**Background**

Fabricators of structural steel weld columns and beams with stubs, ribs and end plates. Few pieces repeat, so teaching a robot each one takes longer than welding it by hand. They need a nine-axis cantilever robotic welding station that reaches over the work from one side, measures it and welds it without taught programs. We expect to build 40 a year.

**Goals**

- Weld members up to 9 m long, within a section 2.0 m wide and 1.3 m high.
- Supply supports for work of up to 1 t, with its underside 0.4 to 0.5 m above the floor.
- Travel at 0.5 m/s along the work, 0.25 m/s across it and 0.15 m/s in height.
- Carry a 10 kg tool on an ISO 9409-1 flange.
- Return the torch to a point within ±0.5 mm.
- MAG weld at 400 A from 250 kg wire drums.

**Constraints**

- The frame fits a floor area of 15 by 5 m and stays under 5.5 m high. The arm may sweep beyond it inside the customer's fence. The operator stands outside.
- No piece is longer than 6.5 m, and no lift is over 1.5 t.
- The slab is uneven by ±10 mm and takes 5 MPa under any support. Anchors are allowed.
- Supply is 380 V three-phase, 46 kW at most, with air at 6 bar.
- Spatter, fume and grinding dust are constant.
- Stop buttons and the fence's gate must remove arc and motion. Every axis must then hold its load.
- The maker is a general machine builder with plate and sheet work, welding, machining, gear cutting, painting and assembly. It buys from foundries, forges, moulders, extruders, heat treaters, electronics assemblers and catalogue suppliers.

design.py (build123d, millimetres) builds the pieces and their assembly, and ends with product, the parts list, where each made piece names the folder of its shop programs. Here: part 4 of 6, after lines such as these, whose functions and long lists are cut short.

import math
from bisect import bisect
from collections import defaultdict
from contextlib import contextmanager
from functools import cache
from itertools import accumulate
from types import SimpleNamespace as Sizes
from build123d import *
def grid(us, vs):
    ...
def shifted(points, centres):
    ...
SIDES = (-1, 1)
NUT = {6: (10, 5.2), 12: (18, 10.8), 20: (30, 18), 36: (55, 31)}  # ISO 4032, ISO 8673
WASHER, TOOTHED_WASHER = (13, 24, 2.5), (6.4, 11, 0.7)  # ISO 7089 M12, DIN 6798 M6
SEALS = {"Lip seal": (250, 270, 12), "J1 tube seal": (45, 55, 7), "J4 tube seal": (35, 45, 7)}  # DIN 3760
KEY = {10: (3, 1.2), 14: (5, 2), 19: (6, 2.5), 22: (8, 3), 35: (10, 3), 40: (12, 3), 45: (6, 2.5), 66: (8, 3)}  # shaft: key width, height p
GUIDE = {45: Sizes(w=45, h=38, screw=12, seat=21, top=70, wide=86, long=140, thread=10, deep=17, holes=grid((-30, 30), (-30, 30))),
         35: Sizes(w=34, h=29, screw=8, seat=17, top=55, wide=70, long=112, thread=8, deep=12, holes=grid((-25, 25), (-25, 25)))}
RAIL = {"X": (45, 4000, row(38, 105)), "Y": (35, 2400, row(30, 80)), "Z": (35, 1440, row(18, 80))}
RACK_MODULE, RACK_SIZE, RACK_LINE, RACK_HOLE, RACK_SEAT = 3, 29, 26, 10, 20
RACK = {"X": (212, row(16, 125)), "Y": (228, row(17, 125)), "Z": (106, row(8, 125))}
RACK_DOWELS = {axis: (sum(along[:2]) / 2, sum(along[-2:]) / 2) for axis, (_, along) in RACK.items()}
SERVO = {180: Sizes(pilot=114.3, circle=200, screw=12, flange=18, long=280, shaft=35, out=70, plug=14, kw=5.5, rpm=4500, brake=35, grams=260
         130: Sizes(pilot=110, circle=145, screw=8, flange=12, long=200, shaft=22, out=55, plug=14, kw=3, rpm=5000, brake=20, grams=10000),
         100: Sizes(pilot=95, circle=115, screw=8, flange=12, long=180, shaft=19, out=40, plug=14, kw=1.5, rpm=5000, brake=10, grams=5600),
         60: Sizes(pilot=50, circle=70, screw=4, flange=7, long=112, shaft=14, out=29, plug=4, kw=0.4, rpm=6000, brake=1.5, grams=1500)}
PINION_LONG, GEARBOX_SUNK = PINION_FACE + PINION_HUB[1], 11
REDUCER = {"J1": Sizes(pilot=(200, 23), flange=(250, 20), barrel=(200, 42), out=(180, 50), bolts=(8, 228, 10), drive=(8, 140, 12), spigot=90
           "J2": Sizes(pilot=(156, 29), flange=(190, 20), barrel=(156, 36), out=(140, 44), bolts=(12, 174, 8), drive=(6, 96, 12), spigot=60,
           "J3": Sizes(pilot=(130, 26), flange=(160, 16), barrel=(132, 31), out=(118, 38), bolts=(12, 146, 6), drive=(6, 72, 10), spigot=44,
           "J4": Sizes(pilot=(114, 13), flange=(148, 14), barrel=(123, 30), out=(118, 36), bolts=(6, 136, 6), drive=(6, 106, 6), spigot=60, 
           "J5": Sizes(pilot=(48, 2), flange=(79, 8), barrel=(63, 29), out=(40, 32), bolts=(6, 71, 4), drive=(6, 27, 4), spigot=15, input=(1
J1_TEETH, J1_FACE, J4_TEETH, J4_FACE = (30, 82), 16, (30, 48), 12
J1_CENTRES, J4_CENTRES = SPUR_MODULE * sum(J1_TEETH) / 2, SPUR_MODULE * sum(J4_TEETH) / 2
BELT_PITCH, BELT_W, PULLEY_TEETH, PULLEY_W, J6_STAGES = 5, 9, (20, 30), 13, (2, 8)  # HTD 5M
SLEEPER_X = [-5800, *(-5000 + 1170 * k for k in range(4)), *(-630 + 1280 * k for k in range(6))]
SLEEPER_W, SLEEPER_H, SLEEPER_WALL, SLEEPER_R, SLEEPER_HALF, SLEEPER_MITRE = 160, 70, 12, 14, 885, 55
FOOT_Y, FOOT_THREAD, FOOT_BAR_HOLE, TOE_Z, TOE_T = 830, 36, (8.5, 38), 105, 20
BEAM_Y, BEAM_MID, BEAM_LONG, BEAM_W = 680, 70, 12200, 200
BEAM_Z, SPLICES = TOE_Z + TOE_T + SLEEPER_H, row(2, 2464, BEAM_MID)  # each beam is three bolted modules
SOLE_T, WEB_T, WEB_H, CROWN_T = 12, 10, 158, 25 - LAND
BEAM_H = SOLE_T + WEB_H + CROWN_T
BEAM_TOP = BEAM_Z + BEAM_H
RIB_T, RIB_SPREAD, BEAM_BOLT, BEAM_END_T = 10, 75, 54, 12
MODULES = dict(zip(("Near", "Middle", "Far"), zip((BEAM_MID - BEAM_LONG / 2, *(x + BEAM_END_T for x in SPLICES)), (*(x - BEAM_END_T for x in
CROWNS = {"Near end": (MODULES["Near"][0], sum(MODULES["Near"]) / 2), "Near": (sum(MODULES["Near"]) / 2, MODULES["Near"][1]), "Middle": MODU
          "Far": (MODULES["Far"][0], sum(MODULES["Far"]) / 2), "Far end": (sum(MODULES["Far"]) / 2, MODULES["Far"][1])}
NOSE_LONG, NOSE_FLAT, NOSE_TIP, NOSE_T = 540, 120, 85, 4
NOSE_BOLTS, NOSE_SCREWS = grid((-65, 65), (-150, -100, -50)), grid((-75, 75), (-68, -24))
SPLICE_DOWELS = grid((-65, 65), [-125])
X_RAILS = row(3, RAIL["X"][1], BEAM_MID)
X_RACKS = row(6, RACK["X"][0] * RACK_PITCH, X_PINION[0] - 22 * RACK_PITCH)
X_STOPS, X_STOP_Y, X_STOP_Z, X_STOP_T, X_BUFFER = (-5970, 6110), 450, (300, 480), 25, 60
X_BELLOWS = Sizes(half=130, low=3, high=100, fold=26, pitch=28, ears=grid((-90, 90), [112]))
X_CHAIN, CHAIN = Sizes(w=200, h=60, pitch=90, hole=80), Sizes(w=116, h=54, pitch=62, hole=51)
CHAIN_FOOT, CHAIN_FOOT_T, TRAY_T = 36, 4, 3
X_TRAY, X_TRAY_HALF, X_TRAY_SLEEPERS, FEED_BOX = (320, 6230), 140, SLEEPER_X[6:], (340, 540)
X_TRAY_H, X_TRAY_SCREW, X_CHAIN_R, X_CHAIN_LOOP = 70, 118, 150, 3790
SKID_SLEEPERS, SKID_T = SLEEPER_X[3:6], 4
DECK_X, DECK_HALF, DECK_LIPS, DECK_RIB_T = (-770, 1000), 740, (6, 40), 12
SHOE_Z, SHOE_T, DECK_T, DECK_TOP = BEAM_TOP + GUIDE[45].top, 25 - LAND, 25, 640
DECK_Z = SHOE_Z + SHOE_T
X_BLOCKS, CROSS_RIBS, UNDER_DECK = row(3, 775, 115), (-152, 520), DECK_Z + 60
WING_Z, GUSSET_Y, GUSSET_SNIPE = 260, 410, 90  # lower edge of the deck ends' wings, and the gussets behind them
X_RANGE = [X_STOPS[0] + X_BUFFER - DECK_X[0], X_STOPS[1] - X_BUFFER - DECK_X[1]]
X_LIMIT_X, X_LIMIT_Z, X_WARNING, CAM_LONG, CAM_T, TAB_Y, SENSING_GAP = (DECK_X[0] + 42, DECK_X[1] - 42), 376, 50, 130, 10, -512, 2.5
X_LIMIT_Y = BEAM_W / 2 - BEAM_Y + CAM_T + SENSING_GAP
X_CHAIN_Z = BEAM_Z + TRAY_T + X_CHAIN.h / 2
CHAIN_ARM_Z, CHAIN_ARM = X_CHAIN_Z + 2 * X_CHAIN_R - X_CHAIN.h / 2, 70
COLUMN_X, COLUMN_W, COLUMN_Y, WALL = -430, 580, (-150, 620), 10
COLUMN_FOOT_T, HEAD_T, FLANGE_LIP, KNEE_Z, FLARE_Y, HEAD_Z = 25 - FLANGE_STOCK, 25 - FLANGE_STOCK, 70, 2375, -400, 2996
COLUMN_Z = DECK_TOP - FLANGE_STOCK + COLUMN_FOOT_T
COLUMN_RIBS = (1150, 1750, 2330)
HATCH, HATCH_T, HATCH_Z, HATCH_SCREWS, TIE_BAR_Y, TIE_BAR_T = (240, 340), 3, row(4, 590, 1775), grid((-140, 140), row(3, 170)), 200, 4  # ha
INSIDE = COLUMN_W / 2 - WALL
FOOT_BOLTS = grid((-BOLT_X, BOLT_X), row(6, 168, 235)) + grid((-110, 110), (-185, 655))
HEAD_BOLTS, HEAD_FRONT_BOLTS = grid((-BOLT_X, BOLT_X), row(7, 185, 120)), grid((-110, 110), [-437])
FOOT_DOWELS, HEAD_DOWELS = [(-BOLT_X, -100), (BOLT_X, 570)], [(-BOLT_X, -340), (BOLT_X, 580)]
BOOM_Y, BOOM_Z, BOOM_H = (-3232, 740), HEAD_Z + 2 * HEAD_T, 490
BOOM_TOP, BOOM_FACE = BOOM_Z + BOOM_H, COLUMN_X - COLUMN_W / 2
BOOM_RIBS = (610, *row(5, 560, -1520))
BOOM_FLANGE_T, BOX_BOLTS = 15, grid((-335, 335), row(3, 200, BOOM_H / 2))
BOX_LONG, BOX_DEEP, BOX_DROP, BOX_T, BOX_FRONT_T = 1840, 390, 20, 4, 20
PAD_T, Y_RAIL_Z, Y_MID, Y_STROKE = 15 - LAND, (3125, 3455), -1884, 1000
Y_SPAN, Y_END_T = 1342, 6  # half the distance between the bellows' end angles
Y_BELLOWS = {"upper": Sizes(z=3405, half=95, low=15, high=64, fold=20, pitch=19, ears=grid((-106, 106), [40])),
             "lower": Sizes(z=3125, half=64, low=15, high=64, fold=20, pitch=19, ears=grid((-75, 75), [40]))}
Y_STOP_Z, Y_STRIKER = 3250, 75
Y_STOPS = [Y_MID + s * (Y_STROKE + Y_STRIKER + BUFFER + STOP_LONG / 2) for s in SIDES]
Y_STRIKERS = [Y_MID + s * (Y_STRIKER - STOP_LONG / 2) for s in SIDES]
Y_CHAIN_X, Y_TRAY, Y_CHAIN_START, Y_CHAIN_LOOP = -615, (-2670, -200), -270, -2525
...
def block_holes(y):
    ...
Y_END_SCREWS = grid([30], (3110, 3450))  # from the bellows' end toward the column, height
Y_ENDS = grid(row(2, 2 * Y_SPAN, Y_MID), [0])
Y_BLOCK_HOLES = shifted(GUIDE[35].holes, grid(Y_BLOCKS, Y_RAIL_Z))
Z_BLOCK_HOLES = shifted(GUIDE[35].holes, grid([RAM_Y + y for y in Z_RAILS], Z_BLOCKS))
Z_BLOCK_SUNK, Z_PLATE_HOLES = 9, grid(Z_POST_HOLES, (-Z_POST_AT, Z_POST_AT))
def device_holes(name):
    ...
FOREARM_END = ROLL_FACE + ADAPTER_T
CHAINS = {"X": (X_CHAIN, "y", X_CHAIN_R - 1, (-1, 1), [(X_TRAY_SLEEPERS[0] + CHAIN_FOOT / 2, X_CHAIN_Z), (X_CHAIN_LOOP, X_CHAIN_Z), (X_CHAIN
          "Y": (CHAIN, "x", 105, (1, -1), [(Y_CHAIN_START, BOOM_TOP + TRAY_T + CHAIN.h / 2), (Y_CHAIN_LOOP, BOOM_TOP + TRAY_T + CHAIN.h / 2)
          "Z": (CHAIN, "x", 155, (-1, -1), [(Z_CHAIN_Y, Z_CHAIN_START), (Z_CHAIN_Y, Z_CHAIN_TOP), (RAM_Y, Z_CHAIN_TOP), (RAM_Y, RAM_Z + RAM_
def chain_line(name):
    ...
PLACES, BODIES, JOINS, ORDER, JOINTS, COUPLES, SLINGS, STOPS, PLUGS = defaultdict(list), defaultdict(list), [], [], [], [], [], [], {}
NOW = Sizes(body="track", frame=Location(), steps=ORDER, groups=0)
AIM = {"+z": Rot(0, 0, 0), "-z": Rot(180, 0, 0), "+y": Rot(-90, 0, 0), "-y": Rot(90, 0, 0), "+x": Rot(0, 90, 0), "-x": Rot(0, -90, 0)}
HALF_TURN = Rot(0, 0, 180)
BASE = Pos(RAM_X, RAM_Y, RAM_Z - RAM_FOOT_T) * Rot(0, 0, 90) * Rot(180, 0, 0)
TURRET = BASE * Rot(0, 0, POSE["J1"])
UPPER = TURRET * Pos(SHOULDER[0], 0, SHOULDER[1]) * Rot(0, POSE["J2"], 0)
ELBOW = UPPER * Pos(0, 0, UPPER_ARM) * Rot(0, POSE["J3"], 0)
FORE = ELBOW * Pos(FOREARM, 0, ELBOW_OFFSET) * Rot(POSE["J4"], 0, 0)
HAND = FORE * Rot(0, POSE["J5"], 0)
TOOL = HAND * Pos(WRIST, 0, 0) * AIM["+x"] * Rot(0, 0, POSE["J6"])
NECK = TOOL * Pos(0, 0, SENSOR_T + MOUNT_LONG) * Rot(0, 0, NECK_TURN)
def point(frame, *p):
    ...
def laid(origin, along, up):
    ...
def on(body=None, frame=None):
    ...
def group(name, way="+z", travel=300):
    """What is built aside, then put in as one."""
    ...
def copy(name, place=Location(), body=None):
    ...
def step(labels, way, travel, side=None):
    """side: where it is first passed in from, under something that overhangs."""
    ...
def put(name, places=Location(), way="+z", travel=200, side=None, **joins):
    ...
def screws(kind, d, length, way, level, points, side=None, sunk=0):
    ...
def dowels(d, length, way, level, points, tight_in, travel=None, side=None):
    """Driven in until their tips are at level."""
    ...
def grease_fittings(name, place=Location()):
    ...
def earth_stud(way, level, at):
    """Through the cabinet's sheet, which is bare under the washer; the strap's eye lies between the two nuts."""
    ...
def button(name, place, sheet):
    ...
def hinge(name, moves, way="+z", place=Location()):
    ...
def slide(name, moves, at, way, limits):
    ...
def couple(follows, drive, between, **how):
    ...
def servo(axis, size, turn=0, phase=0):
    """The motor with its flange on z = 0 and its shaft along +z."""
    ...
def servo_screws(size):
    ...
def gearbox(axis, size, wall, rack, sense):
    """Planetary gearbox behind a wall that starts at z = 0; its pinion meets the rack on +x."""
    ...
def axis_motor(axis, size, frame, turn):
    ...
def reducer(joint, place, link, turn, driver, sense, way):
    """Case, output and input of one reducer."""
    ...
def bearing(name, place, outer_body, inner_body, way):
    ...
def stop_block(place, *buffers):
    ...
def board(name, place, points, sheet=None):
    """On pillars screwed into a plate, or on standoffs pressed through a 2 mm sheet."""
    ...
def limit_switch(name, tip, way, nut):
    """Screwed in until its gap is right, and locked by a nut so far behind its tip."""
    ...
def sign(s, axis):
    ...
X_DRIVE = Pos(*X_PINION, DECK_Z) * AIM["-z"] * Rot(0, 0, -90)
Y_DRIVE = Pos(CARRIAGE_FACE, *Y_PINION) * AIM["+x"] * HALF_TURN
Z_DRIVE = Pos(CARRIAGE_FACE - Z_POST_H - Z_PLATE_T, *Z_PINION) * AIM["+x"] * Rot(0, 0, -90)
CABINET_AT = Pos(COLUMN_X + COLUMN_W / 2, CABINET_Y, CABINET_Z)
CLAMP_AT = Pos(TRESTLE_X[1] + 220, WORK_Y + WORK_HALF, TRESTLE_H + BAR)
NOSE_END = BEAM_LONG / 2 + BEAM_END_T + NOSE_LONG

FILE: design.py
def lay_track():
    for x in SLEEPER_X:
        with group("sleeper"):
            with group("sleeper weldment"):
                sleeper = put("Sleeper", Pos(x, 0, BEAM_Z - SLEEPER_H / 2))
                put("Toe plate", [Pos(x, s * FOOT_Y, TOE_Z) for s in SIDES], "-z", weld=[sleeper])
            for s in SIDES:
                with group("foot", "-z", 60):
                    put("Foot", Pos(x, s * FOOT_Y, 0))
                    put("Foot nut", Pos(x, s * FOOT_Y, TOE_Z - NUT[FOOT_THREAD][1]), travel=80)
    crowns = {}
    for s in SIDES:
        y, inward, ends = s * BEAM_Y, Rot(0, 0, 90 + 90 * s), {}
        for module, (x0, x1) in MODULES.items():
            with group("floor beam"):  # MAG fillet welds, as on all the frames
                mid, over = (x0 + x1) / 2, [x for x in SLEEPER_X if x0 < x < x1]
                sole = put(f"{module} sole", Pos(mid, y, BEAM_Z))
                web = put(f"{module} web", Pos(mid, y, BEAM_Z + SOLE_T), weld=[sole])
                lengths = []
                for name, span in CROWNS.items():
                    if name.startswith(module):
                        crowns[name] = put(f"{name} {'rack ' * (s > 0)}crown", Pos(sum(span) / 2, y, BEAM_TOP - CROWN_T), weld=[web, *lengths])
                        lengths.append(crowns[name])
                crown = {-1: lengths[0], 1: lengths[-1]}
                for t, end in zip(SIDES, (x0, x1)):
                    put("Beam rib", [Pos(x + u, y, BEAM_Z + SOLE_T) * Rot(0, 0, 90 - 90 * t) for x, u in grid(over, (-RIB_SPREAD, RIB_SPREAD))], sign(t, "y"), 110, weld=[web])
                    ends[end] = put("Beam end", Pos(end, y, BEAM_TOP) * Rot(0, 0, 90 - 90 * t), sign(t, "x"), weld=[web, sole, crown[t]])
                for t, name, x, sensor, end in zip(SIDES, ("Low stop", "High stop"), X_STOPS, X_LIMIT_X, X_RANGE):
                    if x0 < x < x1:
                        put(name, Pos(x + t * X_STOP_T / 2, y, BEAM_Z + SOLE_T) * inward, sign(-s, "y"), 110, weld=[web, sole, crown[t]])
                        if s < 0:
                            put("Limit cam", Pos(sensor + end + t * (CAM_LONG / 2 - X_WARNING), y + BEAM_W / 2, X_LIMIT_Z), "+y", 40, weld=[crown[t]])
        for x, t in grid(SPLICES, SIDES):
            dowels(10, 24, "-x", x + BEAM_END_T, [(y + u, BEAM_TOP + z) for u, z in SPLICE_DOWELS if t * u > 0], ends[x - BEAM_END_T], side=sign(t, "y"))
            bolts = [(y + u, BEAM_TOP + z) for u, z in NOSE_BOLTS if t * u > 0]
            screws("Bolt", 12, 40, "-x", x - BEAM_END_T, bolts, sign(t, "y"))
            put("Nut M12", [Pos(x + BEAM_END_T, *p) * AIM["+x"] for p in bolts], "+x", 20, sign(t, "y"))
        put("Washer M12", [Pos(x, y + v, BEAM_Z + SOLE_T) for x, v in SOLE_HOLES[1]], travel=BEAM_H)
        screws("Screw", 12, 30, "+z", BEAM_Z + SOLE_T + WASHER[2], shifted(SOLE_HOLES[1], [(0, y)]), sunk=BEAM_H)
        for x in X_RAILS:
            put("X rail", Pos(x, y, BEAM_TOP), travel=60)
            screws("Screw", 12, 35, "+z", BEAM_TOP + GUIDE[45].seat, grid([x + u for u in RAIL["X"][2]], [y]))
    for x in X_RACKS:
        with on(frame=Pos(x, BEAM_Y - BEAM_W / 2 + RACK_SIZE, BEAM_TOP) * HALF_TURN):
            put("X rack", travel=60)
            screws("Screw", 8, 30, "+z", RACK_SEAT, grid(RACK["X"][1], [RACK_HOLE]))
    for name, (x0, x1) in CROWNS.items():
        dowels(8, 30, "+z", BEAM_TOP - 10, [(x, BEAM_Y + v) for x, v in RACK_PINS[1] if x0 < x < x1], crowns[name])
    for way, x, z, end, rib in zip(("+x", "-x"), X_STOPS, X_STOP_Z, X_RANGE, ("Deck end-1", "Deck chain end-1")):
        buffers = put("Track buffer", [Pos(x, s * X_STOP_Y, z) * AIM[way] for s in SIDES], way, 20)
        STOPS.append({"joint": "X", "at": end, "between": [rib, buffers[0]]})
    put("X tray", Pos(0, 0, BEAM_Z))
    screws("Screw", 6, 12, "+z", BEAM_Z + TRAY_T, grid(X_TRAY_SLEEPERS[1:], (-X_TRAY_SCREW, X_TRAY_SCREW)))
    put("Chain skid", [Pos(x, 0, BEAM_Z) for x in SKID_SLEEPERS])
    screws("Screw", 6, 12, "+z", BEAM_Z + SKID_T, grid(SKID_SLEEPERS, (-X_CHAIN.hole, X_CHAIN.hole)))
    put("Feed box", Pos(0, 0, BEAM_Z + TRAY_T))
    put("Toothed washer", [Pos(X_TRAY_SLEEPERS[0], s * X_TRAY_SCREW, BEAM_Z + TRAY_T + 3) for s in SIDES], travel=90)  # these two screws earth the track
    screws("Screw", 6, 16, "+z", BEAM_Z + TRAY_T + 3 + TOOTHED_WASHER[2], grid(X_TRAY_SLEEPERS[:1], (-X_TRAY_SCREW, X_TRAY_SCREW)))
    slide("X", "column", (X_BLOCKS[1], -BEAM_Y, BEAM_TOP + 25), "+x", X_RANGE)
    with on("column"):
        put("X block", [Pos(x, y, BEAM_TOP) for x, y in grid(X_BLOCKS, (-BEAM_Y, BEAM_Y))], "+x", 7000)
    for s, t in grid(SIDES, SIDES):
        with on(frame=Pos(BEAM_MID + t * (NOSE_END - NOSE_LONG), s * BEAM_Y, BEAM_TOP) * Rot(0, 0, 90 - 90 * t)):
            with group("nose", "+x"):
                nose = [put("Nose top")]
                nose += put("Nose side", [Pos(0, side * (BEAM_W - NOSE_T) / 2, 0) for side in SIDES], "-z", weld=nose)
                put("Nose root", way="-x", weld=nose)
                put("Nose tip", Pos(NOSE_LONG - BEAM_END_T, 0, 0), "+x", weld=nose)
            for side in SIDES:
                screws("Bolt", 12, 25, "-x", -BEAM_END_T, [p for p in NOSE_BOLTS if side * p[0] > 0], sign(side, "y"))
            put("Bellows plate", Pos(NOSE_LONG, 0, 0), "+x")
            screws("Button screw", 6, 16, "+x", NOSE_LONG + 6, NOSE_SCREWS)


def raise_column():
    with group("deck", travel=400):
        with group("deck weldment"):
            top = put("Deck plate", Pos(0, 0, DECK_TOP - DECK_T))
            sides = put("Deck side", [Pos(0, s * (DECK_HALF - DECK_RIB_T / 2), DECK_Z) for s in SIDES], "-z", weld=[top])
            ribs = put("Deck rib", [Pos(x, 0, DECK_Z) for x in CROSS_RIBS], "-z", weld=[top, *sides])
            ends = [put("Deck end", Pos(DECK_X[0], 0, 0), "-x", weld=[top, *sides]), put("Deck chain end", Pos(DECK_X[1] - DECK_RIB_T, 0, 0), "+x", weld=[top, *sides])]
            bed = put("Column bed", Pos(0, 0, DECK_TOP - DECK_T), weld=[top, sides[1], ribs[0], ends[0]])
            for s, plate in zip(SIDES, (top, bed)):
                put("Deck gusset", Pos(0, s * GUSSET_Y, 0), "-z", 400, weld=[plate, ribs[0], ends[0]])
            put("Far gusset", [Pos(0, s * GUSSET_Y, 0) * HALF_TURN for s in SIDES], "-z", 400, weld=[top, ribs[1], ends[1]])
            for s, name, side in zip(SIDES, ("Front shoe", "Rear shoe"), sides):
                put(name, Pos(0, s * BEAM_Y, SHOE_Z), "-z", weld=[side, *ribs, *ends])
            put("Chain arm", Pos(DECK_X[1], 0, CHAIN_ARM_Z), "+x", weld=ends[1:])
            for x, end in zip(X_LIMIT_X, ends):
                put("Sensor tab", Pos(x, TAB_Y, X_LIMIT_Z), "-z", weld=[end])
        put("Deck grommet", [Pos(*at, DECK_TOP) for at in DECK_PORTS], travel=40, press=[top])
        for x, rib in zip(CROSS_RIBS, ribs):
            put("Rib grommet", laid((x + DECK_RIB_T, 0, UNDER_DECK), "+y", "+x"), "+x", 30, press=[rib])
        with on(frame=X_DRIVE):
            gearbox("X", 160, SHOE_T, "X rack-4", -1)
        for x in X_LIMIT_X:
            limit_switch("Track limit switch", (x, X_LIMIT_Y, X_LIMIT_Z), "-y", TAB_Y - DECK_RIB_T - X_LIMIT_Y)
    screws("Screw", GUIDE[45].thread, 35, "+z", DECK_Z, block_holes(-BEAM_Y) + block_holes(BEAM_Y))
    axis_motor("X", 160, X_DRIVE, 180)
    with on(frame=Pos(COLUMN_X, 0, COLUMN_Z)):
        with group("column"):
            side = put("Column side", Pos(-COLUMN_W / 2, 0, 0))
            back = put("Column back", Pos(0, COLUMN_Y[1], 0), "+x", weld=[side])
            ribs = put("Column diaphragm", [Pos(0, sum(COLUMN_Y) / 2, z - COLUMN_Z) for z in COLUMN_RIBS], "+x", 600, weld=[side, back])
            put("Tie bar", [Pos(-INSIDE, TIE_BAR_Y, z - COLUMN_Z) for z in HATCH_Z[1:]], "+x", 600, weld=[side])
            front = put("Column front", way="-y", weld=[side, *ribs])
            walls = [side, back, front, put("Column cabinet side", Pos(INSIDE, 0, 0), "+x", weld=[back, front])]
            put("Column foot", Pos(0, 0, -COLUMN_FOOT_T), "-z", weld=walls)
            head = put("Column head", Pos(0, 0, HEAD_Z - COLUMN_Z), weld=walls)
            put("Cabinet gusset", [Pos(COLUMN_W / 2, CABINET_Y + s * 315, CABINET_Z - COLUMN_Z) for s in SIDES], "+x", weld=walls[3:])
        dowels(16, 40, "+z", -40, FOOT_DOWELS, bed)
        screws("Bolt", 20, 40, "+z", 0, FOOT_BOLTS)
    with on(frame=Pos(COLUMN_X, 0, BOOM_Z)):
        with group("boom"):
            floor = put("Boom floor")
            walls = [put(name, Pos(s * COLUMN_W / 2, 0, 0), sign(s, "x"), weld=[floor]) for s, name in zip(SIDES, ("Boom face", "Boom back"))]
            put("Boom diaphragm", [Pos(0, y, 0) for y in BOOM_RIBS], travel=500, weld=[floor, *walls])
            roof = put("Boom roof", Pos(0, 0, BOOM_H), weld=walls)
            put("Boom tip", Pos(0, BOOM_Y[0] + 12, 0), "-y", weld=[floor, roof, *walls])
            put("Boom flange", Pos(0, BOOM_Y[1], 0), "+y", weld=[floor, roof, *walls])
            put("Boom seat", Pos(0, 0, -HEAD_T), "-z", weld=[floor, *walls])
            put("Lifting pad", [Pos(x, y, BOOM_H) for x, y in grid((-222, 222), (BOOM_Y[0] + 60, BOOM_Y[1] - 70))], weld=[roof])
            for name, z in zip(("Lower pad", "Upper pad"), Y_RAIL_Z):
                put(name, Pos(-COLUMN_W / 2, Y_MID, z - BOOM_Z), "-x", weld=walls[:1])
        put("Roof grommet", Pos(Y_CHAIN_X - COLUMN_X, ROOF_PORT_Y, BOOM_H), travel=30, press=[roof])
        dowels(16, 40, "+z", -40, HEAD_DOWELS, head)
        screws("Bolt", 20, 70, "+z", 0, HEAD_BOLTS)
        put("Nut M20", [Pos(*p, -2 * HEAD_T) * AIM["-z"] for p in HEAD_BOLTS], "-z", 35)
        screws("Bolt", 20, 40, "-z", -2 * HEAD_T, HEAD_FRONT_BOLTS)
        with on(frame=NOW.frame * Pos(0, BOOM_Y[1] + BOOM_FLANGE_T, 0)), group("rear box", "+y"):
            front = put("Box front")
            shell = put("Box shell", way="+y", weld=[front])
            for s in SIDES:
                put("Box end", Pos(s * (BOX_LONG / 2 - 8), 0, 0), sign(s, "x"), weld=[front, shell])
        screws("Bolt", 16, 35, "-y", BOOM_Y[1], BOX_BOLTS)


def guide_rail(axis, place):
    with on(frame=NOW.frame * place):
        put(f"{axis} rail", travel=60)
        screws("Screw", 8, 25, "+z", GUIDE[35].seat, grid(RAIL[axis][2], [0]))


def rack(axis, place, seated_on):
    with on(frame=NOW.frame * place):
        put(f"{axis} rack", travel=60)
        screws("Screw", 8, 30, "+z", RACK_SEAT, grid(RACK[axis][1], [RACK_HOLE]))
        dowels(8, 30, "+z", -10, grid(RACK_DOWELS[axis], [RACK_HOLE]), seated_on)


def hang_carriage():
    put("Y tray", Pos(Y_CHAIN_X, 0, BOOM_TOP))
    screws("Screw", 6, 12, "+z", BOOM_TOP + TRAY_T, shifted(Y_TRAY_SCREWS, [(Y_CHAIN_X, 0)]))
    for z in Y_RAIL_Z:
        guide_rail("Y", laid((BOOM_FACE - PAD_T, Y_MID, z), "+y", "-x"))
    rack("Y", laid((BOOM_FACE - PAD_T, Y_PINION[0], Y_RACK_Z), "+y", "-x"), "Upper pad-1")
    buffers = [stop_block(laid((BOOM_FACE, y, Y_STOP_Z), "+y", "-x"), way)[1] for y, way in zip(Y_STOPS, ("+x", "-x"))]
    slide("Y", "carriage", (BOOM_FACE - 30, Y_MID, Y_RAIL_Z[1]), "+y", [-Y_STROKE, Y_STROKE])
    with on("carriage"):
        put("Guide block", [laid((BOOM_FACE - PAD_T, y, z), "+y", "-x") for y, z in grid(Y_BLOCKS, Y_RAIL_Z)], "-y", 1700)
        with group("carriage", "-x"):
            put("Carriage plate", Pos(CARRIAGE_X, 0, 0))
            put("Guide block", [laid((RAM_BACK, RAM_Y + y, z), "+z", "+x") for y, z in grid(Z_RAILS, Z_BLOCKS)], "-x")
            screws("Screw", 8, 25, "+x", CARRIAGE_X - Z_BLOCK_SUNK, Z_BLOCK_HOLES, sunk=Z_BLOCK_SUNK)
            with on(frame=Y_DRIVE):
                gearbox("Y", 140, CARRIAGE_T - GEARBOX_SUNK, "Y rack-1", 1)
            put("Wiper plate", [Pos(CARRIAGE_X, y, 0) for y in WIPERS], "+x")
            screws("Screw", 6, 35, "-x", CARRIAGE_FACE, grid(WIPERS, WIPER_Z))
            for s, y, buffer in zip(SIDES, Y_STRIKERS, buffers):
                STOPS.append({"joint": "Y", "at": s * Y_STROKE, "between": [stop_block(laid((CARRIAGE_X, y, Y_STOP_Z), "+y", "+x"))[0], buffer]})
            for axis, way, face in (("Y", "+x", CARRIAGE_X), ("Z", "-x", CARRIAGE_FACE)):
                for at in LIMITS[axis]:
                    limit_switch("Limit switch", (LIMIT_TIPS[axis], *at), way, abs(LIMIT_TIPS[axis] - face))
            _, *z_buffers = stop_block(laid((CARRIAGE_FACE, RAM_Y, Z_STOP), "+z", "-x"), "+x", "-x")
            with group("chain bridge", "+x"):
                post = put("Bridge post", Pos(CARRIAGE_X + 25, POST_Y, POST_Z))
                put("Chain bridge", Pos(0, 0, BRIDGE_Z), weld=[post])
            screws("Screw", 8, 35, "-x", CARRIAGE_FACE, grid([POST_Y], POST_SCREWS))
        screws("Screw", 8, 35, "-x", CARRIAGE_FACE, Y_BLOCK_HOLES)
        slide("Z", "ram", (RAM_BACK + 20, RAM_Y + Z_RAILS[0], Z_STOP), "+z", Z_RANGE)
        with on("ram"):
            with group("ram", "-z", 1350):
                with on(frame=Pos(RAM_X, RAM_Y, RAM_Z)), group("ram weldment"):
                    tube = put("Ram tube")
                    put("Ram foot", Pos(0, 0, -RAM_FOOT_T), "-z", weld=[tube])
                    back = put("Ram back", Pos(RAM_BACK - RAM_X, 0, 0), "+x", weld=[tube])
                    cap = put("Ram cap", Pos(0, 0, RAM_LONG), weld=[tube])
                    put("Ram lug", Pos(0, -CHAIN.h / 2, RAM_LONG + RAM_CAP_T), weld=[cap])
                for y in Z_RAILS:
                    guide_rail("Z", laid((RAM_BACK, RAM_Y + y, RAM_Z + RAM_LONG / 2), "+z", "+x"))
                rack("Z", laid((RAM_BACK, *Z_RACK), "-z", "+x"), back)
                lower = stop_block(laid((RAM_BACK, RAM_Y, Z_DOGS[1]), "+z", "+x"))
            upper = stop_block(laid((RAM_BACK, RAM_Y, Z_DOGS[0]), "+z", "+x"))
        STOPS.extend({"joint": "Z", "at": end, "between": [dog, buffer]} for end, dog, buffer in zip(Z_RANGE, upper + lower, z_buffers))
        put("Z drive post", [Pos(CARRIAGE_FACE, Z_PINION[0], Z_PINION[1] + s * Z_POST_AT) for s in SIDES], "-x")
        with group("Z gearbox", "-x", 400):
            put("Z drive plate", Pos(CARRIAGE_FACE - Z_POST_H, *Z_PINION))
            with on(frame=Z_DRIVE):
                gearbox("Z", 140, Z_PLATE_T - GEARBOX_SUNK, "Z rack-1", -1)
        screws("Screw", 10, 120, "-x", CARRIAGE_FACE - Z_POST_H - Z_PLATE_T, shifted(Z_PLATE_HOLES, [Z_PINION]))
        axis_motor("Y", 140, Y_DRIVE, 0)
        axis_motor("Z", 140, Z_DRIVE, -90)
        put("Sensor box", Pos(CARRIAGE_FACE, *SENSOR_BOX), "-x", 450)
        screws("Screw", 4, 12, "-x", CARRIAGE_FACE - 4, shifted(SENSOR_BOX_HOLES, [SENSOR_BOX]))
        with on("ram"):
            put("Hose grommet", [Pos(RAM_X + x, RAM_Y - RAM_W / 2, RAM_Z + RAM_PORT_Z) * AIM["-y"] for x in RAM_PORTS], "-y", 30, press=[tube])
            put("Cap grommet", Pos(RAM_X, RAM_Y + CAP_PORT_Y, RAM_Z + RAM_LONG + RAM_CAP_T), travel=30, press=[cap])
        put("Oil pump", laid((CARRIAGE_FACE, *PUMP_AT), "-y", "-x"), "-x")
        screws("Screw", 6, 16, "-x", CARRIAGE_FACE - 5, shifted(PUMP_HOLES, [PUMP_AT]))
        for name, cover in (("Drive", DRIVE_COVER), ("Pump", PUMP_COVER)):
            with group("cover", "-x", 500):
                band = put(f"{name} cover band", Pos(CARRIAGE_X, 0, 0))
                face = put(f"{name} cover face", Pos(CARRIAGE_X - cover.deep, 0, 0), (-1, -1, 0), 500, weld=[band])
                if cover is PUMP_COVER:
                    put("Pump hood", Pos(CARRIAGE_X - cover.deep - COVER_T, *PUMP_AT), "-x", weld=[face])
        for s, y, z in zip(SIDES, CARRIAGE_Y, CARRIAGE_Z):
            screws("Button screw", 5, 10, sign(s, "y"), y + s * COVER_T, grid([CARRIAGE_X - CARRIAGE_T / 2], COVER_SIDE_SCREWS))
            screws("Button screw", 5, 10, sign(s, "z"), z + s * COVER_T, grid([CARRIAGE_X - CARRIAGE_T / 2], COVER_TOP_SCREWS))
    for s, name in zip(SIDES, ("Tip angle", "Root angle")):
        put(name, Pos(BOOM_FACE, Y_MID + s * Y_SPAN, 0), "-x")
    screws("Screw", 8, 16, "-x", BOOM_FACE - Y_END_T, shifted(Y_END_SCREWS, Y_ENDS))


def build_shoulder():
    with on("ram", BASE):
        hinge("J1", "turret", place=Pos(0, 0, PLATE_Z - 10))
        with group("base and turret", travel=200):
            with on("turret", TURRET):
                put("Turret")
                grease_fittings("Turret")
                with group("turret plate", "-z"):
                    plate = put("Turret plate", Pos(0, 0, PLATE_Z))
                    dowels(10, 24, "+z", TURRET_Z - 11, TURRET_DOWELS, plate)
                    grease_fittings("Turret plate", Pos(0, 0, PLATE_Z))
                    put("J1 tube seal", Pos(0, 0, TURRET_Z - SEALS["J1 tube seal"][2]), travel=20, press=[plate])
                screws("Screw", 10, 40, "-z", TURRET_Z - 25, TURRET_SCREWS)
                gear = Pos(0, 0, PLATE_Z) * AIM["-z"]
                hinge("J1 input", "J1 input", place=Pos(0, 0, PLATE_Z + 10))
                with group("J1 reducer", "-z", 100):
                    sleeve = reducer("J1", gear, "ram", POSE["J1"], "J1 input", 1, "-z")
                    with on("J1 input"):
                        wheel = put("J1 wheel", Pos(0, 0, PLATE_Z + 27), travel=40, press=[sleeve])
                screws("Screw", 10, 35, "-z", PLATE_Z - REDUCER["J1"].flange[1], bolts_of("J1"))
            with group("base", "-z", 100):
                base = put("Arm base")
                dowels(10, 24, "-z", 13, BASE_DOWELS, base)
                put("Lip seal", Pos(0, 0, BASE_RIM - 12), travel=30, press=[base])
            screws("Screw", 12, 40, "-z", BASE_DECK[0], drive_of("J1"))
            put("Cable tube", Pos(0, 0, BASE_DECK[0] - 4), "-z", 280)
            screws("Screw", 5, 12, "-z", BASE_DECK[0] - 4, TUBE_SCREWS)
        for s in SIDES:
            screws("Screw", 16, 45, "+z", BASE_T, [p for p in BASE_BOLTS if s * p[1] > 0], sign(s, "y"))
        with on(frame=BASE * Pos(BASE_BACK, 0, HOOD_Z)):
            with group("plug hood", "-x"):
                hood = put("Plug hood")
                for name, place in (("Base socket", Pos(-HOOD[2], 0, PLUG_AT)), ("Signal socket", Pos(-HOOD[2] / 2, 0, HOOD[1] / 2) * Rot(0, 90, 0))):
                    with on(frame=NOW.frame * place):
                        put("Clinch nut", [Pos(2, *at) * AIM["+x"] for at in PLUG_HOLES], "+x", 10, press=[hood])
                        put(name, way="-x")
                        screws("Screw", 4, 8, "-x", -4, PLUG_HOLES)
                board("Cell board", laid((2 - HOOD[2], 0, CELL_AT), "+y", "+x"), CELL_HOLES, hood)
            screws("Button screw", 5, 10, "-x", -2, HOOD_SCREWS)
    with on("turret", TURRET):
        with on(frame=TURRET * Pos(-J1_CENTRES, 0, TURRET_Z) * AIM["-z"]):
            pinion = geared_servo("J1", 100, -90, PLATE_T - 27 - J1_FACE, 180 / J1_TEETH[0])
            couple("J1 rotor", "J1 input", [pinion, wheel], ratio=J1_TEETH[1] / J1_TEETH[0])
        hinge("J2", "upper arm", "+y", Pos(SHOULDER[0], J2_FACES[0] - 10, SHOULDER[1]))
        reducer("J2", Pos(SHOULDER[0], J2_FACES[0], SHOULDER[1]) * AIM["-y"], "upper arm", -POSE["J2"], "J2 rotor", -1, "-y")
        screws("Screw", 8, 35, "-y", J2_FACES[0] - REDUCER["J2"].flange[1], bolts_of("J2", SHOULDER))
        with on(frame=TURRET * Pos(SHOULDER[0], J2_FACES[1], SHOULDER[1]) * AIM["-y"]):
            servo("J2", 130, -90)
            servo_screws(130)
    with on("upper arm", UPPER):
        with group("upper arm", "-y"):
            arm = put("Upper arm")
            put("Core plug", [Pos(x, y, z) * AIM["+y"] for (x, z), y in zip(ARM_WINDOWS, (-131.5, -110))], "+y", 40, press=[arm])
            for way, levels in (("-y", (-193, -161)), ("+y", (-141, -102))):
                put("Blanking plug", [Pos(x, y, z) * AIM[way] for (x, z), y in zip(ARM_CLAMPS, levels)], way, 20, press=[arm])
        screws("Screw", 12, 40, "-y", J2_HUB - HUB_WEB, drive_of("J2"))
        for x, z in ARM_BOSSES:
            with on(frame=UPPER * Pos(x, ARM_BOSS_Y, z)), group("hose bracket", "-y"):
                bracket = put("Hose bracket")
                put("Hose grommet", [Pos(*eye, -22) for eye in HOSE_EYES.values()], travel=20, press=[bracket])
        screws("Screw", 6, 12, "-y", ARM_BOSS_Y - HOSE_BRACKET_T, shifted(grid((-14, 14), [0]), ARM_BOSSES))
        hinge("J3", "elbow", "+y", Pos(0, J3_FACES[0] - 10, UPPER_ARM))


def geared_servo(axis, size, turn, level, phase):
    with group(f"{axis} motor", "-z", 70):
        rotor = servo(axis, size, turn, phase)
        with on(f"{axis} rotor"):
            pinion = put(f"{axis} pinion", Pos(0, 0, level) * Rot(0, 0, phase), travel=40, press=[rotor])
    servo_screws(size)
    return pinion


def pulley(teeth, level, seat_at):
    label = put(f"Pulley {teeth}", Pos(0, 0, level), travel=30)
    screws("Set screw", 4, 4, "+x", seat_at + 4, [(0, level + PULLEY_W / 2)])
    return label

def build_elbow():
    with on("elbow", ELBOW):
        with group("elbow", "+y"):
            elbow = put("Elbow")
            grease_fittings("Elbow")
            dowels(6, 16, "+x", ELBOW_X[1] - 7, GEAR_CASE_DOWELS, elbow)
            reducer("J3", Pos(0, J3_FACES[0], 0) * AIM["-y"], "upper arm", POSE["J3"], "J3 rotor", 1, "-y")
            screws("Screw", 6, 30, "-y", J3_FACES[0] - REDUCER["J3"].flange[1], bolts_of("J3"))
        with on("upper arm", UPPER):
            screws("Screw", 10, 40, "-y", J3_HUB - HUB_WEB, drive_of("J3", (0, UPPER_ARM)))
        with on(frame=ELBOW * Pos(0, J3_FACES[1], 0) * AIM["-y"]):
            servo("J3", 100, 0)
            servo_screws(100)
        face, axis = ELBOW_X[1] + GEAR_CASE_T, (0, ELBOW_OFFSET)
        gear = laid((face, *axis), "+y", "+x")
        hinge("J4", "forearm", place=gear * Pos(0, 0, 10))
        hinge("J4 input", "J4 input", place=gear * Pos(0, 0, -5))
        with group("J4 drive", "+x"):
            case = put("Gear case", Pos(ELBOW_X[1], 0, 0))
            grease_fittings("Gear case", Pos(ELBOW_X[1], 0, 0))
            put("J4 tube seal", Pos(ELBOW_X[1] + SEALS["J4 tube seal"][2], *axis) * AIM["-x"], "-x", 20, press=[case])
            with group("J4 reducer", "+x", 60):
                sleeve = reducer("J4", gear, "forearm", POSE["J4"], "J4 input", -1, "+x")
                with on("J4 input"):
                    wheel = put("J4 wheel", gear * Pos(0, 0, -30), "-x", 40, press=[sleeve])
            screws("Screw", 6, 25, "+x", face + REDUCER["J4"].flange[1], bolts_of("J4", axis))
            with on(frame=ELBOW * gear * Pos(0, J4_CENTRES, -GEAR_CASE_T - J4_PLATE_T)):
                put("J4 motor plate", way="-z")
                dowels(4, 10, "-z", J4_PLATE_T + 5, J4_PLATE_DOWELS, case)
                screws("Screw", 5, 16, "-z", 0, J4_PLATE_SCREWS)
                pinion = geared_servo("J4", 60, 0, GEAR_CASE_T + J4_PLATE_T - 30, 0)
            couple("J4 rotor", "J4 input", [pinion, wheel], ratio=-J4_TEETH[1] / J4_TEETH[0])
        screws("Screw", 6, 45, "+x", face - 7, GEAR_CASE_SCREWS)
        put("Feeder bracket", Pos(ELBOW_X[0], 0, 0), "-x")
        screws("Screw", 6, 16, "-x", ELBOW_X[0] - FEEDER_T, FEEDER_SCREWS)
        put("Motor couplings", way="-x")
        screws("Screw", 4, 10, "-x", ELBOW_X[0] - FEEDER_T - 4, COUPLING_HOLES)
        put("Wire feeder", way="-x")
        screws("Screw", 6, 16, "-z", FEEDER_SHELF - FEEDER_T, FEEDER_HOLES)


def build_wrist():
    with on("forearm", FORE):
        with on(frame=FORE * laid((ROLL_FACE, 0, 0), "+y", "+x")):
            with group("forearm flange", travel=120):
                adapter = put("Forearm flange")
                put("J4 tube", Pos(0, 0, ADAPTER_T + 7) * AIM["-z"], travel=120, glue=[adapter])  # retaining compound
            screws("Screw", 6, 16, "+z", ADAPTER_T - 7, drive_of("J4"), sunk=7)
        with group("forearm", "+x", 60):
            forearm = put("Forearm")
            dowels(6, 16, "-x", FOREARM_END + 8, FOREARM_DOWELS, forearm)
        screws("Screw", 6, 25, "+x", FOREARM_END + COLLAR_T, FOREARM_SCREWS, sunk=150)
        for s in SIDES:
            put("Rib cover", Pos(0, s * (SIDE_RIB_Y + RIB_COVER_T / 2), 0), sign(s, "y"), 40)
            screws("Button screw", 4, 10, sign(s, "y"), s * (SIDE_RIB_Y + RIB_COVER_T), RIB_COVER_SCREWS)
        hinge("J5", "wrist", "+y")
        hinge("J5 input", "J5 input", "-y", Pos(0, -CHEEK - 7, 0))
        hinge("J6 input", "J6 input", "+y", Pos(0, CHEEK, 0))
        with on("wrist", HAND):
            wrist = put("Wrist", way="-z", travel=120)
        j5_input = Pos(0, -CHEEK - REDUCER["J5"].flange[1], 0) * AIM["+y"]
        reducer("J5", j5_input, "wrist", POSE["J5"], "J5 input", 1, "-y")
        screws("Screw", 4, 16, "-y", -CHEEK - REDUCER["J5"].flange[1], bolts_of("J5"))
        with on("wrist", HAND):
            dowels(4, 16, "+y", -WRIST_HALF - 6, dowel_of("J5"), "J5 output-1", 2 * CHEEK)
            screws("Screw", 4, 20, "+y", YOKE_SLOT[0], drive_of("J5"))
            _, flange, layshaft, bevel = step([copy("J6 reducer"), copy("J6 output", Rot(POSE["J6"], 0, 0), "flange"), copy("J6 layshaft", body="J6 layshaft"), copy("J6 input", Rot(0, -POSE["J5"], 0), "J6 input")], "+x", 100)
            screws("Screw", 4, 16, "+x", WRIST_FACE + 8, J6_BOLTS)
            hinge("J6", "flange", "+x", Pos(72, 0, 0))
            hinge("J6 layshaft", "J6 layshaft", "+x", Pos(40, *LAYSHAFT_AT))
            couple("J6 layshaft", "J6", [layshaft, flange], ratio=J6_STAGES[1], unit=True)
            couple("J6 input", "J6 layshaft", [bevel, layshaft], ratio=J6_STAGES[0], unit=True)
        with on(frame=FORE * AIM["+y"]):
            with group("trunnion", travel=70):
                trunnion = put("Trunnion", Pos(0, 0, CHEEK))
                JOINS.append([bearing("6806", Pos(0, 0, YOKE_SLOT[1]), "wrist", "forearm", "-z")[1], trunnion, "press"])
                with on("J6 input"):  # each bearing is pressed on by its inner ring
                    with group("J6 shaft", "-z", 80):
                        shaft = put("J6 shaft")
                        rings = [bearing("6800", Pos(0, 0, YOKE_SLOT[1]), "forearm", "J6 input", "+z")]
                    rings.append(bearing("6800", Pos(0, 0, CHEEK + 1), "forearm", "J6 input", "+z"))
                    JOINS.extend([inner, shaft, "press"] for _, inner in rings)
                    put("Spacer", Pos(0, 0, CHEEK + 6), travel=30)
            screws("Screw", 4, 16, "+z", CHEEK + 6, TRUNNION_SCREWS)
        for s, (joint, (x, z)) in zip(SIDES, WRIST_MOTORS.items()):
            way = sign(s, "y")
            with on(frame=FORE * Pos(x, s * CHEEK, z) * AIM[way]):
                with group(f"{joint} motor", travel=130):
                    put("Wrist motor plate")
                    servo(joint, 60)
                    servo_screws(60)
                screws("Screw", 4, 12, "+z", MOTOR_PLATE_T, MOTOR_PLATE_SCREWS)
                with on(f"{joint} rotor"):
                    small = pulley(PULLEY_TEETH[0], BELT_Y - CHEEK, SERVO[60].shaft / 2 + KEY[SERVO[60].shaft][1])
            with on(f"{joint} input", FORE * AIM[way]):
                large = pulley(PULLEY_TEETH[1], BELT_Y, 4)
            NOW.steps.append({"put": [belt := copy(f"{joint} belt", Pos(0, s * (BELT_Y + PULLEY_W / 2), 0))], "in_place": "wound"})
            couple(f"{joint} rotor", f"{joint} input", [small, large], belt=belt)
            put(f"{joint} cover", Pos(0, s * CHEEK, 0), way, 60)
            screws("Screw", 4, 35, way, s * (CHEEK + 27), SIDE_COVER_SCREWS)
    with on("flange", TOOL):
        dowels(6, 20, "+z", -6, [(0, TOOL_DOWEL)], flange)
        with group("seam finder", travel=30):
            put("Sensor bracket")
            put("Seam finder", Pos(SENSOR_OUT, 0, 0), "+x")
            screws("Screw", 5, 16, "-x", SENSOR_OUT - SENSOR_T, SENSOR_HOLES)
        put("Torch mount", Pos(0, 0, SENSOR_T))
        screws("Screw", 6, 25, "+z", SENSOR_T + 10, TOOL_SCREWS, sunk=MOUNT_LONG)
        with on(frame=NECK):
            put("Torch neck", travel=20, side="+x")


def fit_equipment():
    c = CABINET
    with on(frame=CABINET_AT):
        with group("cabinet", "+x", 700):
            shell = put("Cabinet shell")
            put("Cabinet lid", way="-z", weld=[shell])
            put("Cabinet lid", Pos(0, 0, c.high - c.t), weld=[shell])
            for s, points in zip(SIDES, (DOOR_SCREWS + shifted(FILTER_HOLES, FILTERS), DOOR_SCREWS)):
                put("Clinch nut", [Pos(x, s * (c.half - c.t), z) * AIM[sign(-s, "y")] for x, z in points], sign(-s, "y"), 10, press=[shell])
            earth_stud("-y", c.half - c.t, SHELL_STUD)
            put("Hose grommet", Pos(SIDE_PORT[0], -c.half, SIDE_PORT[1]) * AIM["-y"], "-y", 30, press=[shell])
        panel = put("Cabinet panel", Pos(c.t, 0, 0), "+x", 700)
        face = c.t + PANEL_T
        screws("Bolt", 10, 20, "+x", face, PANEL_BOLTS)
        put("Cabinet grommet", laid((face, 0, PANEL_PORT_Z), "+y", "+x"), "+x", 30, press=[panel])
        put("Earth bar", Pos(face, *EARTH_BAR), "+x", 30)
        screws("Screw", 4, 12, "+x", face + 7, shifted(EARTH_BAR_HOLES, [EARTH_BAR]))
        for name, (*_, places) in DEVICES.items():
            put(name, [Pos(face, *at) for at in places], "+x", 100)
            screws("Screw", 4, 8, "+x", face + 3, shifted(device_holes(name), places))
        board("IO board", laid((face, *IO_AT), "+y", "+x"), IO_HOLES)
        put("Filter fan", [Pos(x, -c.half, z) for x, z in FILTERS], "-y", 60)  # the lower blows in, the upper out
        screws("Screw", 4, 20, "-y", -c.half - 14, shifted(FILTER_HOLES, FILTERS))
        button("Stop button", Pos(STOP_BUTTON[0], -c.half, STOP_BUTTON[1]) * AIM["-y"], c.t)
        with group("door", "+x", 100):
            door = put("Cabinet door")
            put("Door seal", [Pos(c.door, 0, z) for z in (5, c.high - 5)], "-x", 40, glue=[door])
            earth_stud("-x", c.door, DOOR_STUD)
        for s in SIDES:
            screws("Screw", 4, 8, sign(s, "y"), s * (c.half + c.t), DOOR_SCREWS)
    with on(frame=Pos(COLUMN_X + COLUMN_W / 2, 0, 0)):
        put("Port grommet", [laid((0, *at), "+y", "+x") for at in (HOSE_PORT, WIRE_PORT)], "+x", 30, press=["Column cabinet side-1"])
        for name, at, points in (("Weld contactors", WELD_BOX, WELD_BOX_HOLES), ("Air regulator", REGULATOR, REGULATOR_HOLES)):
            put(name, Pos(0, *at), "+x", 100)
            screws("Screw", 6, 12, "+x", 3, shifted(points, [at]))
    put("Hatch", [Pos(COLUMN_X, COLUMN_Y[1], z) for z in HATCH_Z], "+y")
    screws("Button screw", 6, 16, "+y", COLUMN_Y[1] + HATCH_T, shifted(HATCH_SCREWS, grid([COLUMN_X], HATCH_Z)))
    with on(frame=Pos(*WELDER_AT, DECK_TOP)):
        step([copy("Cooler"), copy("Power source"), copy("Welder front")], "+z", 100)
        screws("Screw", 8, 16, "+z", 4, COOLER_BOLTS)
    with on(frame=Pos(*DRUM_AT, DECK_TOP)):
        put("Wire drum", way="+x", travel=600)
        screws("Screw", 8, 16, "+z", 6, DRUM_BOLTS)
        put("Wire booster", Pos(0, 0, DRUM_H))
        screws("Screw", 6, 16, "+z", DRUM_H + 5, BOOSTER_HOLES, sunk=BOOSTER_H)
    with on(frame=Pos(*DECK_PUMP, DECK_TOP)):
        put("Oil pump")
        screws("Screw", 6, 16, "+z", 5, PUMP_HOLES, sunk=130)
    with on(frame=Pos(COLUMN_X + CLEANER_AT[0], COLUMN_Y[0], CLEANER_AT[1])):
        put("Torch cleaner", way="-y")
        screws("Screw", 8, 16, "-y", -8, grid(CLEANER_HOLES, [0]))
    put("Line camera", Pos(BOOM_FACE + COLUMN_W, *CAMERA_AT), "+x")
    screws("Screw", 8, 16, "+x", BOOM_FACE + COLUMN_W + 6, CAMERA_SCREWS)


def set_up_console():
    c = CONSOLE
    with on(frame=CONSOLE_AT):
        with group("console"):
            base = put("Console base")
            with group("console front", "-x"):
                front = put("Console front")
                put("Clinch nut", [Pos(c.t, y, DRAWER_Z + z) * AIM["+x"] for y, z in DRAWER_HOLES], "+x", 10, press=[front])
                with on(frame=CONSOLE_AT * DESK):
                    put("Clinch nut", [Pos(c.t, *at) * AIM["+x"] for at in shifted(SCREEN_HOLES, [SCREEN_AT])], "+x", 10, press=[front])
            JOINS.append([front, base, "weld"])
            back = put("Console back", way="+y", travel=2 * c.half, weld=[base, front])
            for s in SIDES:
                put("Console side", Pos(0, s * (c.half - c.t / 2), 0), sign(s, "y"), weld=[base, front, back])
        put("Hose grommet", Pos(c.deep, *CONSOLE_PORT) * AIM["+x"], "+x", 30, press=[back])
        put("Keyboard drawer", Pos(0, 0, DRAWER_Z), "-x", 400)
        screws("Button screw", 4, 10, "-x", -3, shifted(DRAWER_HOLES, [(0, DRAWER_Z)]))
    with on(frame=CONSOLE_AT * DESK):
        put("Console fascia", way="-x")
        for name, at in zip(("Stop button", "Push button", "Push button"), DESK_BUTTONS):
            button(name, Pos(-FASCIA_T, *at) * AIM["-x"], FASCIA_T + c.t)
        put("Touch panel", Pos(-FASCIA_T, *SCREEN_AT), "-x")
        screws("Screw", 4, 12, "-x", -FASCIA_T - 4, shifted(SCREEN_HOLES, [SCREEN_AT]))


def bellows(name, b, place, long, bodies):
    """Screwed to one body at each end."""
    with on(bodies[0], place):
        SLINGS.append([put(name, travel=120) if name.endswith("track bellows") else put(name, way="+y" if b is Y_BELLOWS["upper"] else "-y", travel=5), *bodies])
        for body, way, level in zip(bodies, ("+x", "-x"), (4, long - 4)):
            with on(body):
                screws("Screw", 6, 10, way, level, b.ears, sunk=400 * (body == "carriage"))


X_BELLOWS_LONG = [NOSE_END - s * (x - BEAM_MID) for s, x in zip(SIDES, DECK_X)]


def close_ways():
    for s, name, long in zip(SIDES, ("Near track bellows", "Far track bellows"), X_BELLOWS_LONG):
        for y in (-BEAM_Y, BEAM_Y):
            bellows(name, X_BELLOWS, laid((BEAM_MID + s * NOSE_END, y, BEAM_TOP), sign(-s, "x"), "+z"), long, ("track", "column"))
        for name, b in Y_BELLOWS.items():
            bellows(f"Boom bellows {name}", b, laid((BOOM_FACE, Y_MID + s * Y_SPAN, b.z), sign(-s, "y"), "-x"), Y_SPAN - WIPER_SPAN, ("column", "carriage"))
    for name, level, bodies, ways in (("X", 0, ("track", "column"), ("+z", "+z")), ("Y", Y_CHAIN_X, ("column", "carriage"), ("+z", "+z")), ("Z", RAM_X, ("carriage", "ram"), ("-y", "+y"))):
        c, axis, line = *CHAINS[name][:2], chain_line(name)
        SLINGS.append([chain := copy(f"{name} chain", Pos(DIRECTION[axis] * level), bodies[0]), *bodies])
        NOW.steps.append({"put": [chain], "in_place": "threaded"})
        for body, way, end in zip(bodies, ways, (line @ 0 - line % 0 * CHAIN_FOOT / 2, line @ 1 + line % 1 * CHAIN_FOOT / 2)):
            with on(body):
                in_tray = body == bodies[0] and name != "Z"
                put(f"Screw M6x{16 if in_tray else 12}", [Pos(spot(axis, level + s * c.hole, tuple(end)[:2])) * AIM[way] * Pos(0, 0, CHAIN_FOOT_T - c.h / 2) for s in SIDES], way, *((100, (900, 300, 0)) if body == "track" else [18]))


def set_out_work():
    bars = []
    for x in TRESTLE_X:
        with on(frame=Pos(x, TRESTLE_Y, 0)), group("trestle", "-y"):
            top = put("Trestle top", Pos(0, 0, TRESTLE_H))
            sides = put("Trestle side", [Pos(s * (TRESTLE_W - TRESTLE_T) / 2, 0, 0) for s in SIDES], "-z", weld=[top])
            for s in SIDES:
                end = put("Trestle end", Pos(0, s * (TRESTLE_LONG - TRESTLE_T) / 2, 0), sign(s, "y"), weld=[top, *sides])
                put("Trestle pad", Pos(0, s * TRESTLE_PAD_Y, 0), "-z", weld=[end, *sides])
            bars += put("Trestle bar", [Pos(s * 70, 0, TRESTLE_H) for s in SIDES], weld=[top])
    work = put("Workpiece", Pos(0, WORK_Y, TRESTLE_H + BAR), rests=bars)
    put("Work clamp", CLAMP_AT, "-z", 60, "+y", clamp=[work])


def build_station():
    lay_track()
    set_out_work()
    set_up_console()
    with on("column"):
        raise_column()
        hang_carriage()
        fit_equipment()
    build_shoulder()
    build_elbow()
    build_wrist()
    close_ways()


# ================================================================ cables and hoses
WORLD, RUBBER, ORANGE, SHEATH, EARTH, SAFETY, AIR, OIL = Location(), "black rubber", "#d9661c plastic", "#8b9294 plastic", "#9ab520 plastic", "yellow plastic", "blue plastic", "white plastic"


# In the Y and Z chains the lines lie loose, side by side on two shelves; none is over 14 across, so that R105 is 7.5 diameters or more
SHELVES = {10: {"current 1": 14, "current 2": 14, "water out": 10, "water back": 10, "feeder": 10, "wire": 12, "Y": 14},
           -10: {"gas": 8, "J2": 12, "J1 and J3": 14, "J4 to J6": 12, "encoders": 14, "seam finder": 8, "sensors": 8, "Z": 14}}
LINE_D = {name: d for lines in SHELVES.values() for name, d in lines.items()}


def lane_of(name):
    """A line's place across the chain, and its shelf."""
    shelf, lines = next(item for item in SHELVES.items() if name in item[1])
    room, before = CHAIN.w - 12, list(lines.values())[:list(lines).index(name)]
    gap = (room - sum(lines.values())) / (len(lines) + 1)
    return sum(before) + gap * (len(before) + 1) + (lines[name] - room) / 2, shelf


def via(body, frame, *points):
    """Corners of a run on one body; a fourth number is the radius of the bend there."""
    return [(body, Vector(point(frame, *p[:3])), p[3:]) for p in points]


def cable(d, finish, *legs):
    bodies, spots, radii = zip(*[corner for leg in legs for corner in leg])
    runs = [b - a for a, b in zip(spots, spots[1:])]
    wants = [0, *((r[0] if r else 5 * d) * math.tan(math.radians(a.get_angle(b)) / 2) + 1 for a, b, r in zip(runs, runs[1:], radii[1:])), 0]
    room = [min(1, (run.length - 1) / max(a + b, 1)) for run, a, b in zip(runs, wants, wants[1:])]
    cuts = [want * min(a, b) for want, a, b in zip(wants, [1, *room], [*room, 1])]
    through = []
    for k, run in enumerate(runs):
        way = run.normalized()
        ends = [(bodies[k], spots[k] + way * cuts[k]), (bodies[k + 1], spots[k + 1] - way * cuts[k + 1])]
        if run.length - cuts[k] - cuts[k + 1] < d:
            del ends[k == 0]
        through += [[body, [round(v, 1) for v in at], [round(v, 3) for v in way]] for body, at in ends]
    return {"d": d, "finish": finish, "through": through}


def plug(axis, lead=60):
    return via(PLUGS[axis].body, PLUGS[axis].at, (lead, 0, 0), (0, 0, 0))


def socket(name, k=0, side=-1, lead=330, aside=0):
    """Out of a device's upper or lower socket, toward the cabinet's door."""
    _, high, deep, places = DEVICES[name]
    y, z = places[k][0] + aside, places[k][1] + side * high / 4
    return via("column", CABINET_AT, (CABINET.t + PANEL_T + deep + 12, y, z), (lead, y, z))


def terminal(k, lead=290):
    y, z = IO_AT[0] + IO_TERMINALS[k][0], IO_AT[1] + IO_TERMINALS[k][1]
    return via("column", CABINET_AT, (CABINET.t + PANEL_T + 12, y, z), (lead, y, z))


def out_of_cabinet(y, z, lane, lead=330):
    return via("column", CABINET_AT, (lead, y, z), (lane - COLUMN_X - COLUMN_W / 2, y, z))


def in_chain(name, level, depth, fixed, moving):
    _, axis, r, _, path = CHAINS[name]
    return [(fixed if k < 2 else moving, spot(axis, level, p), (r,)) for k, p in enumerate(beside(path, depth))]


def along_track(y):
    return via("track", WORLD, (FEED_BOX[1], y, X_CHAIN_Z)) + in_chain("X", y, 0, "track", "column")[1:] + via("column", WORLD, (DECK_X[1] - 60, y, UNDER_DECK))


def up_to_carriage(name):
    u, v = lane_of(name)
    x = Y_CHAIN_X + u
    return via("column", WORLD, (x + 70, 170 + 2 * v, 2000), (x + 70, 170 + 2 * v, 3130, 200), (x, -40 - v, 3380, 110), (x, -40 - v, CHAINS["Y"][4][0][1] - v, 110)) + in_chain("Y", x, v, "column", "carriage")[1:]


def into_carriage(name, x, y):
    u, v = lane_of(name)
    z = CHAINS["Y"][4][-1][1] - v
    return up_to_carriage(name) + via("carriage", WORLD, (Y_CHAIN_X + u, y, z + 30), (x, y, z + 30, 45), (x, y, CARRIAGE_Z[1] - 70))


def down_ram(name, port, aside=(0, 0)):
    (u, v), x, low = lane_of(name), RAM_X + RAM_PORTS[port] + aside[0], RAM_Z + RAM_PORT_Z + aside[1]
    z = CHAINS["Y"][4][-1][1] - v
    return (up_to_carriage(name) + via("carriage", WORLD, (Y_CHAIN_X + u, Z_CHAIN_Y - 4 + 0.7 * u, z, 110), (RAM_X + u, Z_CHAIN_Y - v, z, 105)) + in_chain("Z", RAM_X + u, v, "carriage", "ram")[1:]
            + via("ram", WORLD, (x, RAM_Y + 40, low, 105)))


def down_upper_arm(eye, u=0, v=0):
    (x0, z0), (x1, z1), (out, side) = *ARM_BOSSES, HOSE_EYES[eye]
    return via("upper arm", UPPER, (x0 + out + u, ARM_BOSS_Y + side + v, z0 - 90), (x1 + out + u, ARM_BOSS_Y + side + v, z1 + 100, 105))


def through_base(u, v):
    return via("ram", BASE, (BASE_BACK - HOOD[2] + 20, 2 * v, HOOD_Z + PLUG_AT - u), (BASE_BACK + 10, 2 * v, HOOD_Z + PLUG_AT - u), (-150, 2 * v, 55 - u), (u, v, 55 - u, 45))


def supply_cables():
    wx, wy, front = WELDER_AT[0] + WELDER_LONG / 2, WELDER_AT[1], WELDER_AT[0] - WELDER_LONG / 2 - 16
    deck, floor = lambda *points: via("column", WORLD, *points), lambda *points: via("track", WORLD, *points)
    (by, bz), (ry, rz), box_x, air_x = WELD_BOX, REGULATOR, -70, -109
    return [
        cable(18, RUBBER, along_track(75), deck((-340, 75, UNDER_DECK), (-340, 120, 800)), out_of_cabinet(85, 50, -340)[::-1], socket("Contactor")[::-1]),  # W1
        cable(10, "green plastic", along_track(48), deck((-380, 48, UNDER_DECK), (-380, 100, 800)), out_of_cabinet(62, 45, -380, 380)[::-1], socket("Computer", lead=380)[::-1]),  # W2
        cable(8, SAFETY, along_track(28), deck((-395, 28, UNDER_DECK), (-395, 100, 800)), out_of_cabinet(48, 45, -395, 400)[::-1], socket("Safety relay", lead=400, aside=-6)[::-1]),  # W18
        cable(20, RUBBER, along_track(-75), deck((300, -75, UNDER_DECK), (48, -158, UNDER_DECK, 70), (48, -158, 720, 70), (48, 200, 720), (box_x, by - 70, 850), (box_x, by - 70, bz - 150))),  # W3
        cable(20, RUBBER, deck((box_x, by + 70, bz - 150), (box_x, by + 70, 930), (200, 150, 670), (380, -175, 670), (740, -175, 670), (700, wy - 60, 1200), (wx, wy - 60, 1200))),  # W3 on to the power source
        cable(12, RUBBER, along_track(-48), deck((770, -48, UNDER_DECK), (645, -225, UNDER_DECK), (645, -225, 730), (645, wy + 60, 1150), (wx, wy + 60, 1150))),  # shielding gas
        cable(10, AIR, along_track(-28), deck((300, -28, UNDER_DECK), (20, -128, UNDER_DECK), (20, -128, 700), (20, ry + 100, 700), (air_x, ry + 100, rz), (air_x, ry + 25, rz))),
        cable(10, AIR, deck((air_x, ry - 25, rz), (air_x, -195, rz), (-360, -195, rz), (-360, -195, CLEANER_AT[1] - 30))),
        # W4, 120 mm2, in one length from the clamp on the work, over the feed box and through the X chain
        cable(20, RUBBER, via("track", CLAMP_AT, (0, 0, -70), (0, 0, 10 - TRESTLE_H - BAR)), floor((100, -880, 10), (200, -100, 10), (200, 0, 325), (FEED_BOX[1] + 10, 0, 325, 60), (FEED_BOX[1] + 75, 0, X_CHAIN_Z, 60)), along_track(0)[1:],
              deck((300, 0, UNDER_DECK), (-8, -102, UNDER_DECK, 70), (-8, -102, 730), (-90, -195, 830), (front - 90, -215, 850), (front - 90, wy + 100, 955), (front, wy + 100, 955))),
        cable(5, EARTH, floor((FEED_BOX[1], X_TRAY_SCREW, X_CHAIN_Z + 20), (X_TRAY_SLEEPERS[0], X_TRAY_SCREW, X_CHAIN_Z + 20), (X_TRAY_SLEEPERS[0], X_TRAY_SCREW, BEAM_Z + 12))),
    ]


def console_cables():
    desk, stand, floor = lambda *points: via("track", CONSOLE_AT * DESK, *points), lambda *points: via("track", CONSOLE_AT, *points), lambda *points: via("track", WORLD, *points)
    (py, pz), (stop, reset, start), back = CONSOLE_PORT, DESK_BUTTONS, 40 - FASCIA_T
    to_feed_box = lambda u, lane: (stand((50 + u, -290, CONSOLE.knee - 40), (50 + u, -290, 500), (50 + u, py, pz - u), (CONSOLE.deep + 90 - u, py, pz - u), (CONSOLE.deep + 90 - u, py - 200, 5))
                                   + floor((240 - u, 200, 5), (240 - u, lane, X_CHAIN_Z), (FEED_BOX[0], lane, X_CHAIN_Z)))
    return [cable(10, "green plastic", desk((back + 10, -180, 240), (85, -180, 240, 32)), to_feed_box(7, 48)),  # W2
            cable(8, SAFETY, desk((back, *stop), (80, *stop)), to_feed_box(-7, 28)),  # W18
            cable(4, SAFETY, desk((back, *reset), (62, *reset), (62, stop[0] - 6, stop[1]), (back, stop[0] - 6, stop[1]))),
            cable(4, SHEATH, desk((back, *start), (72, *start), (72, start[0], 240), (back + 10, start[0], 240)))]
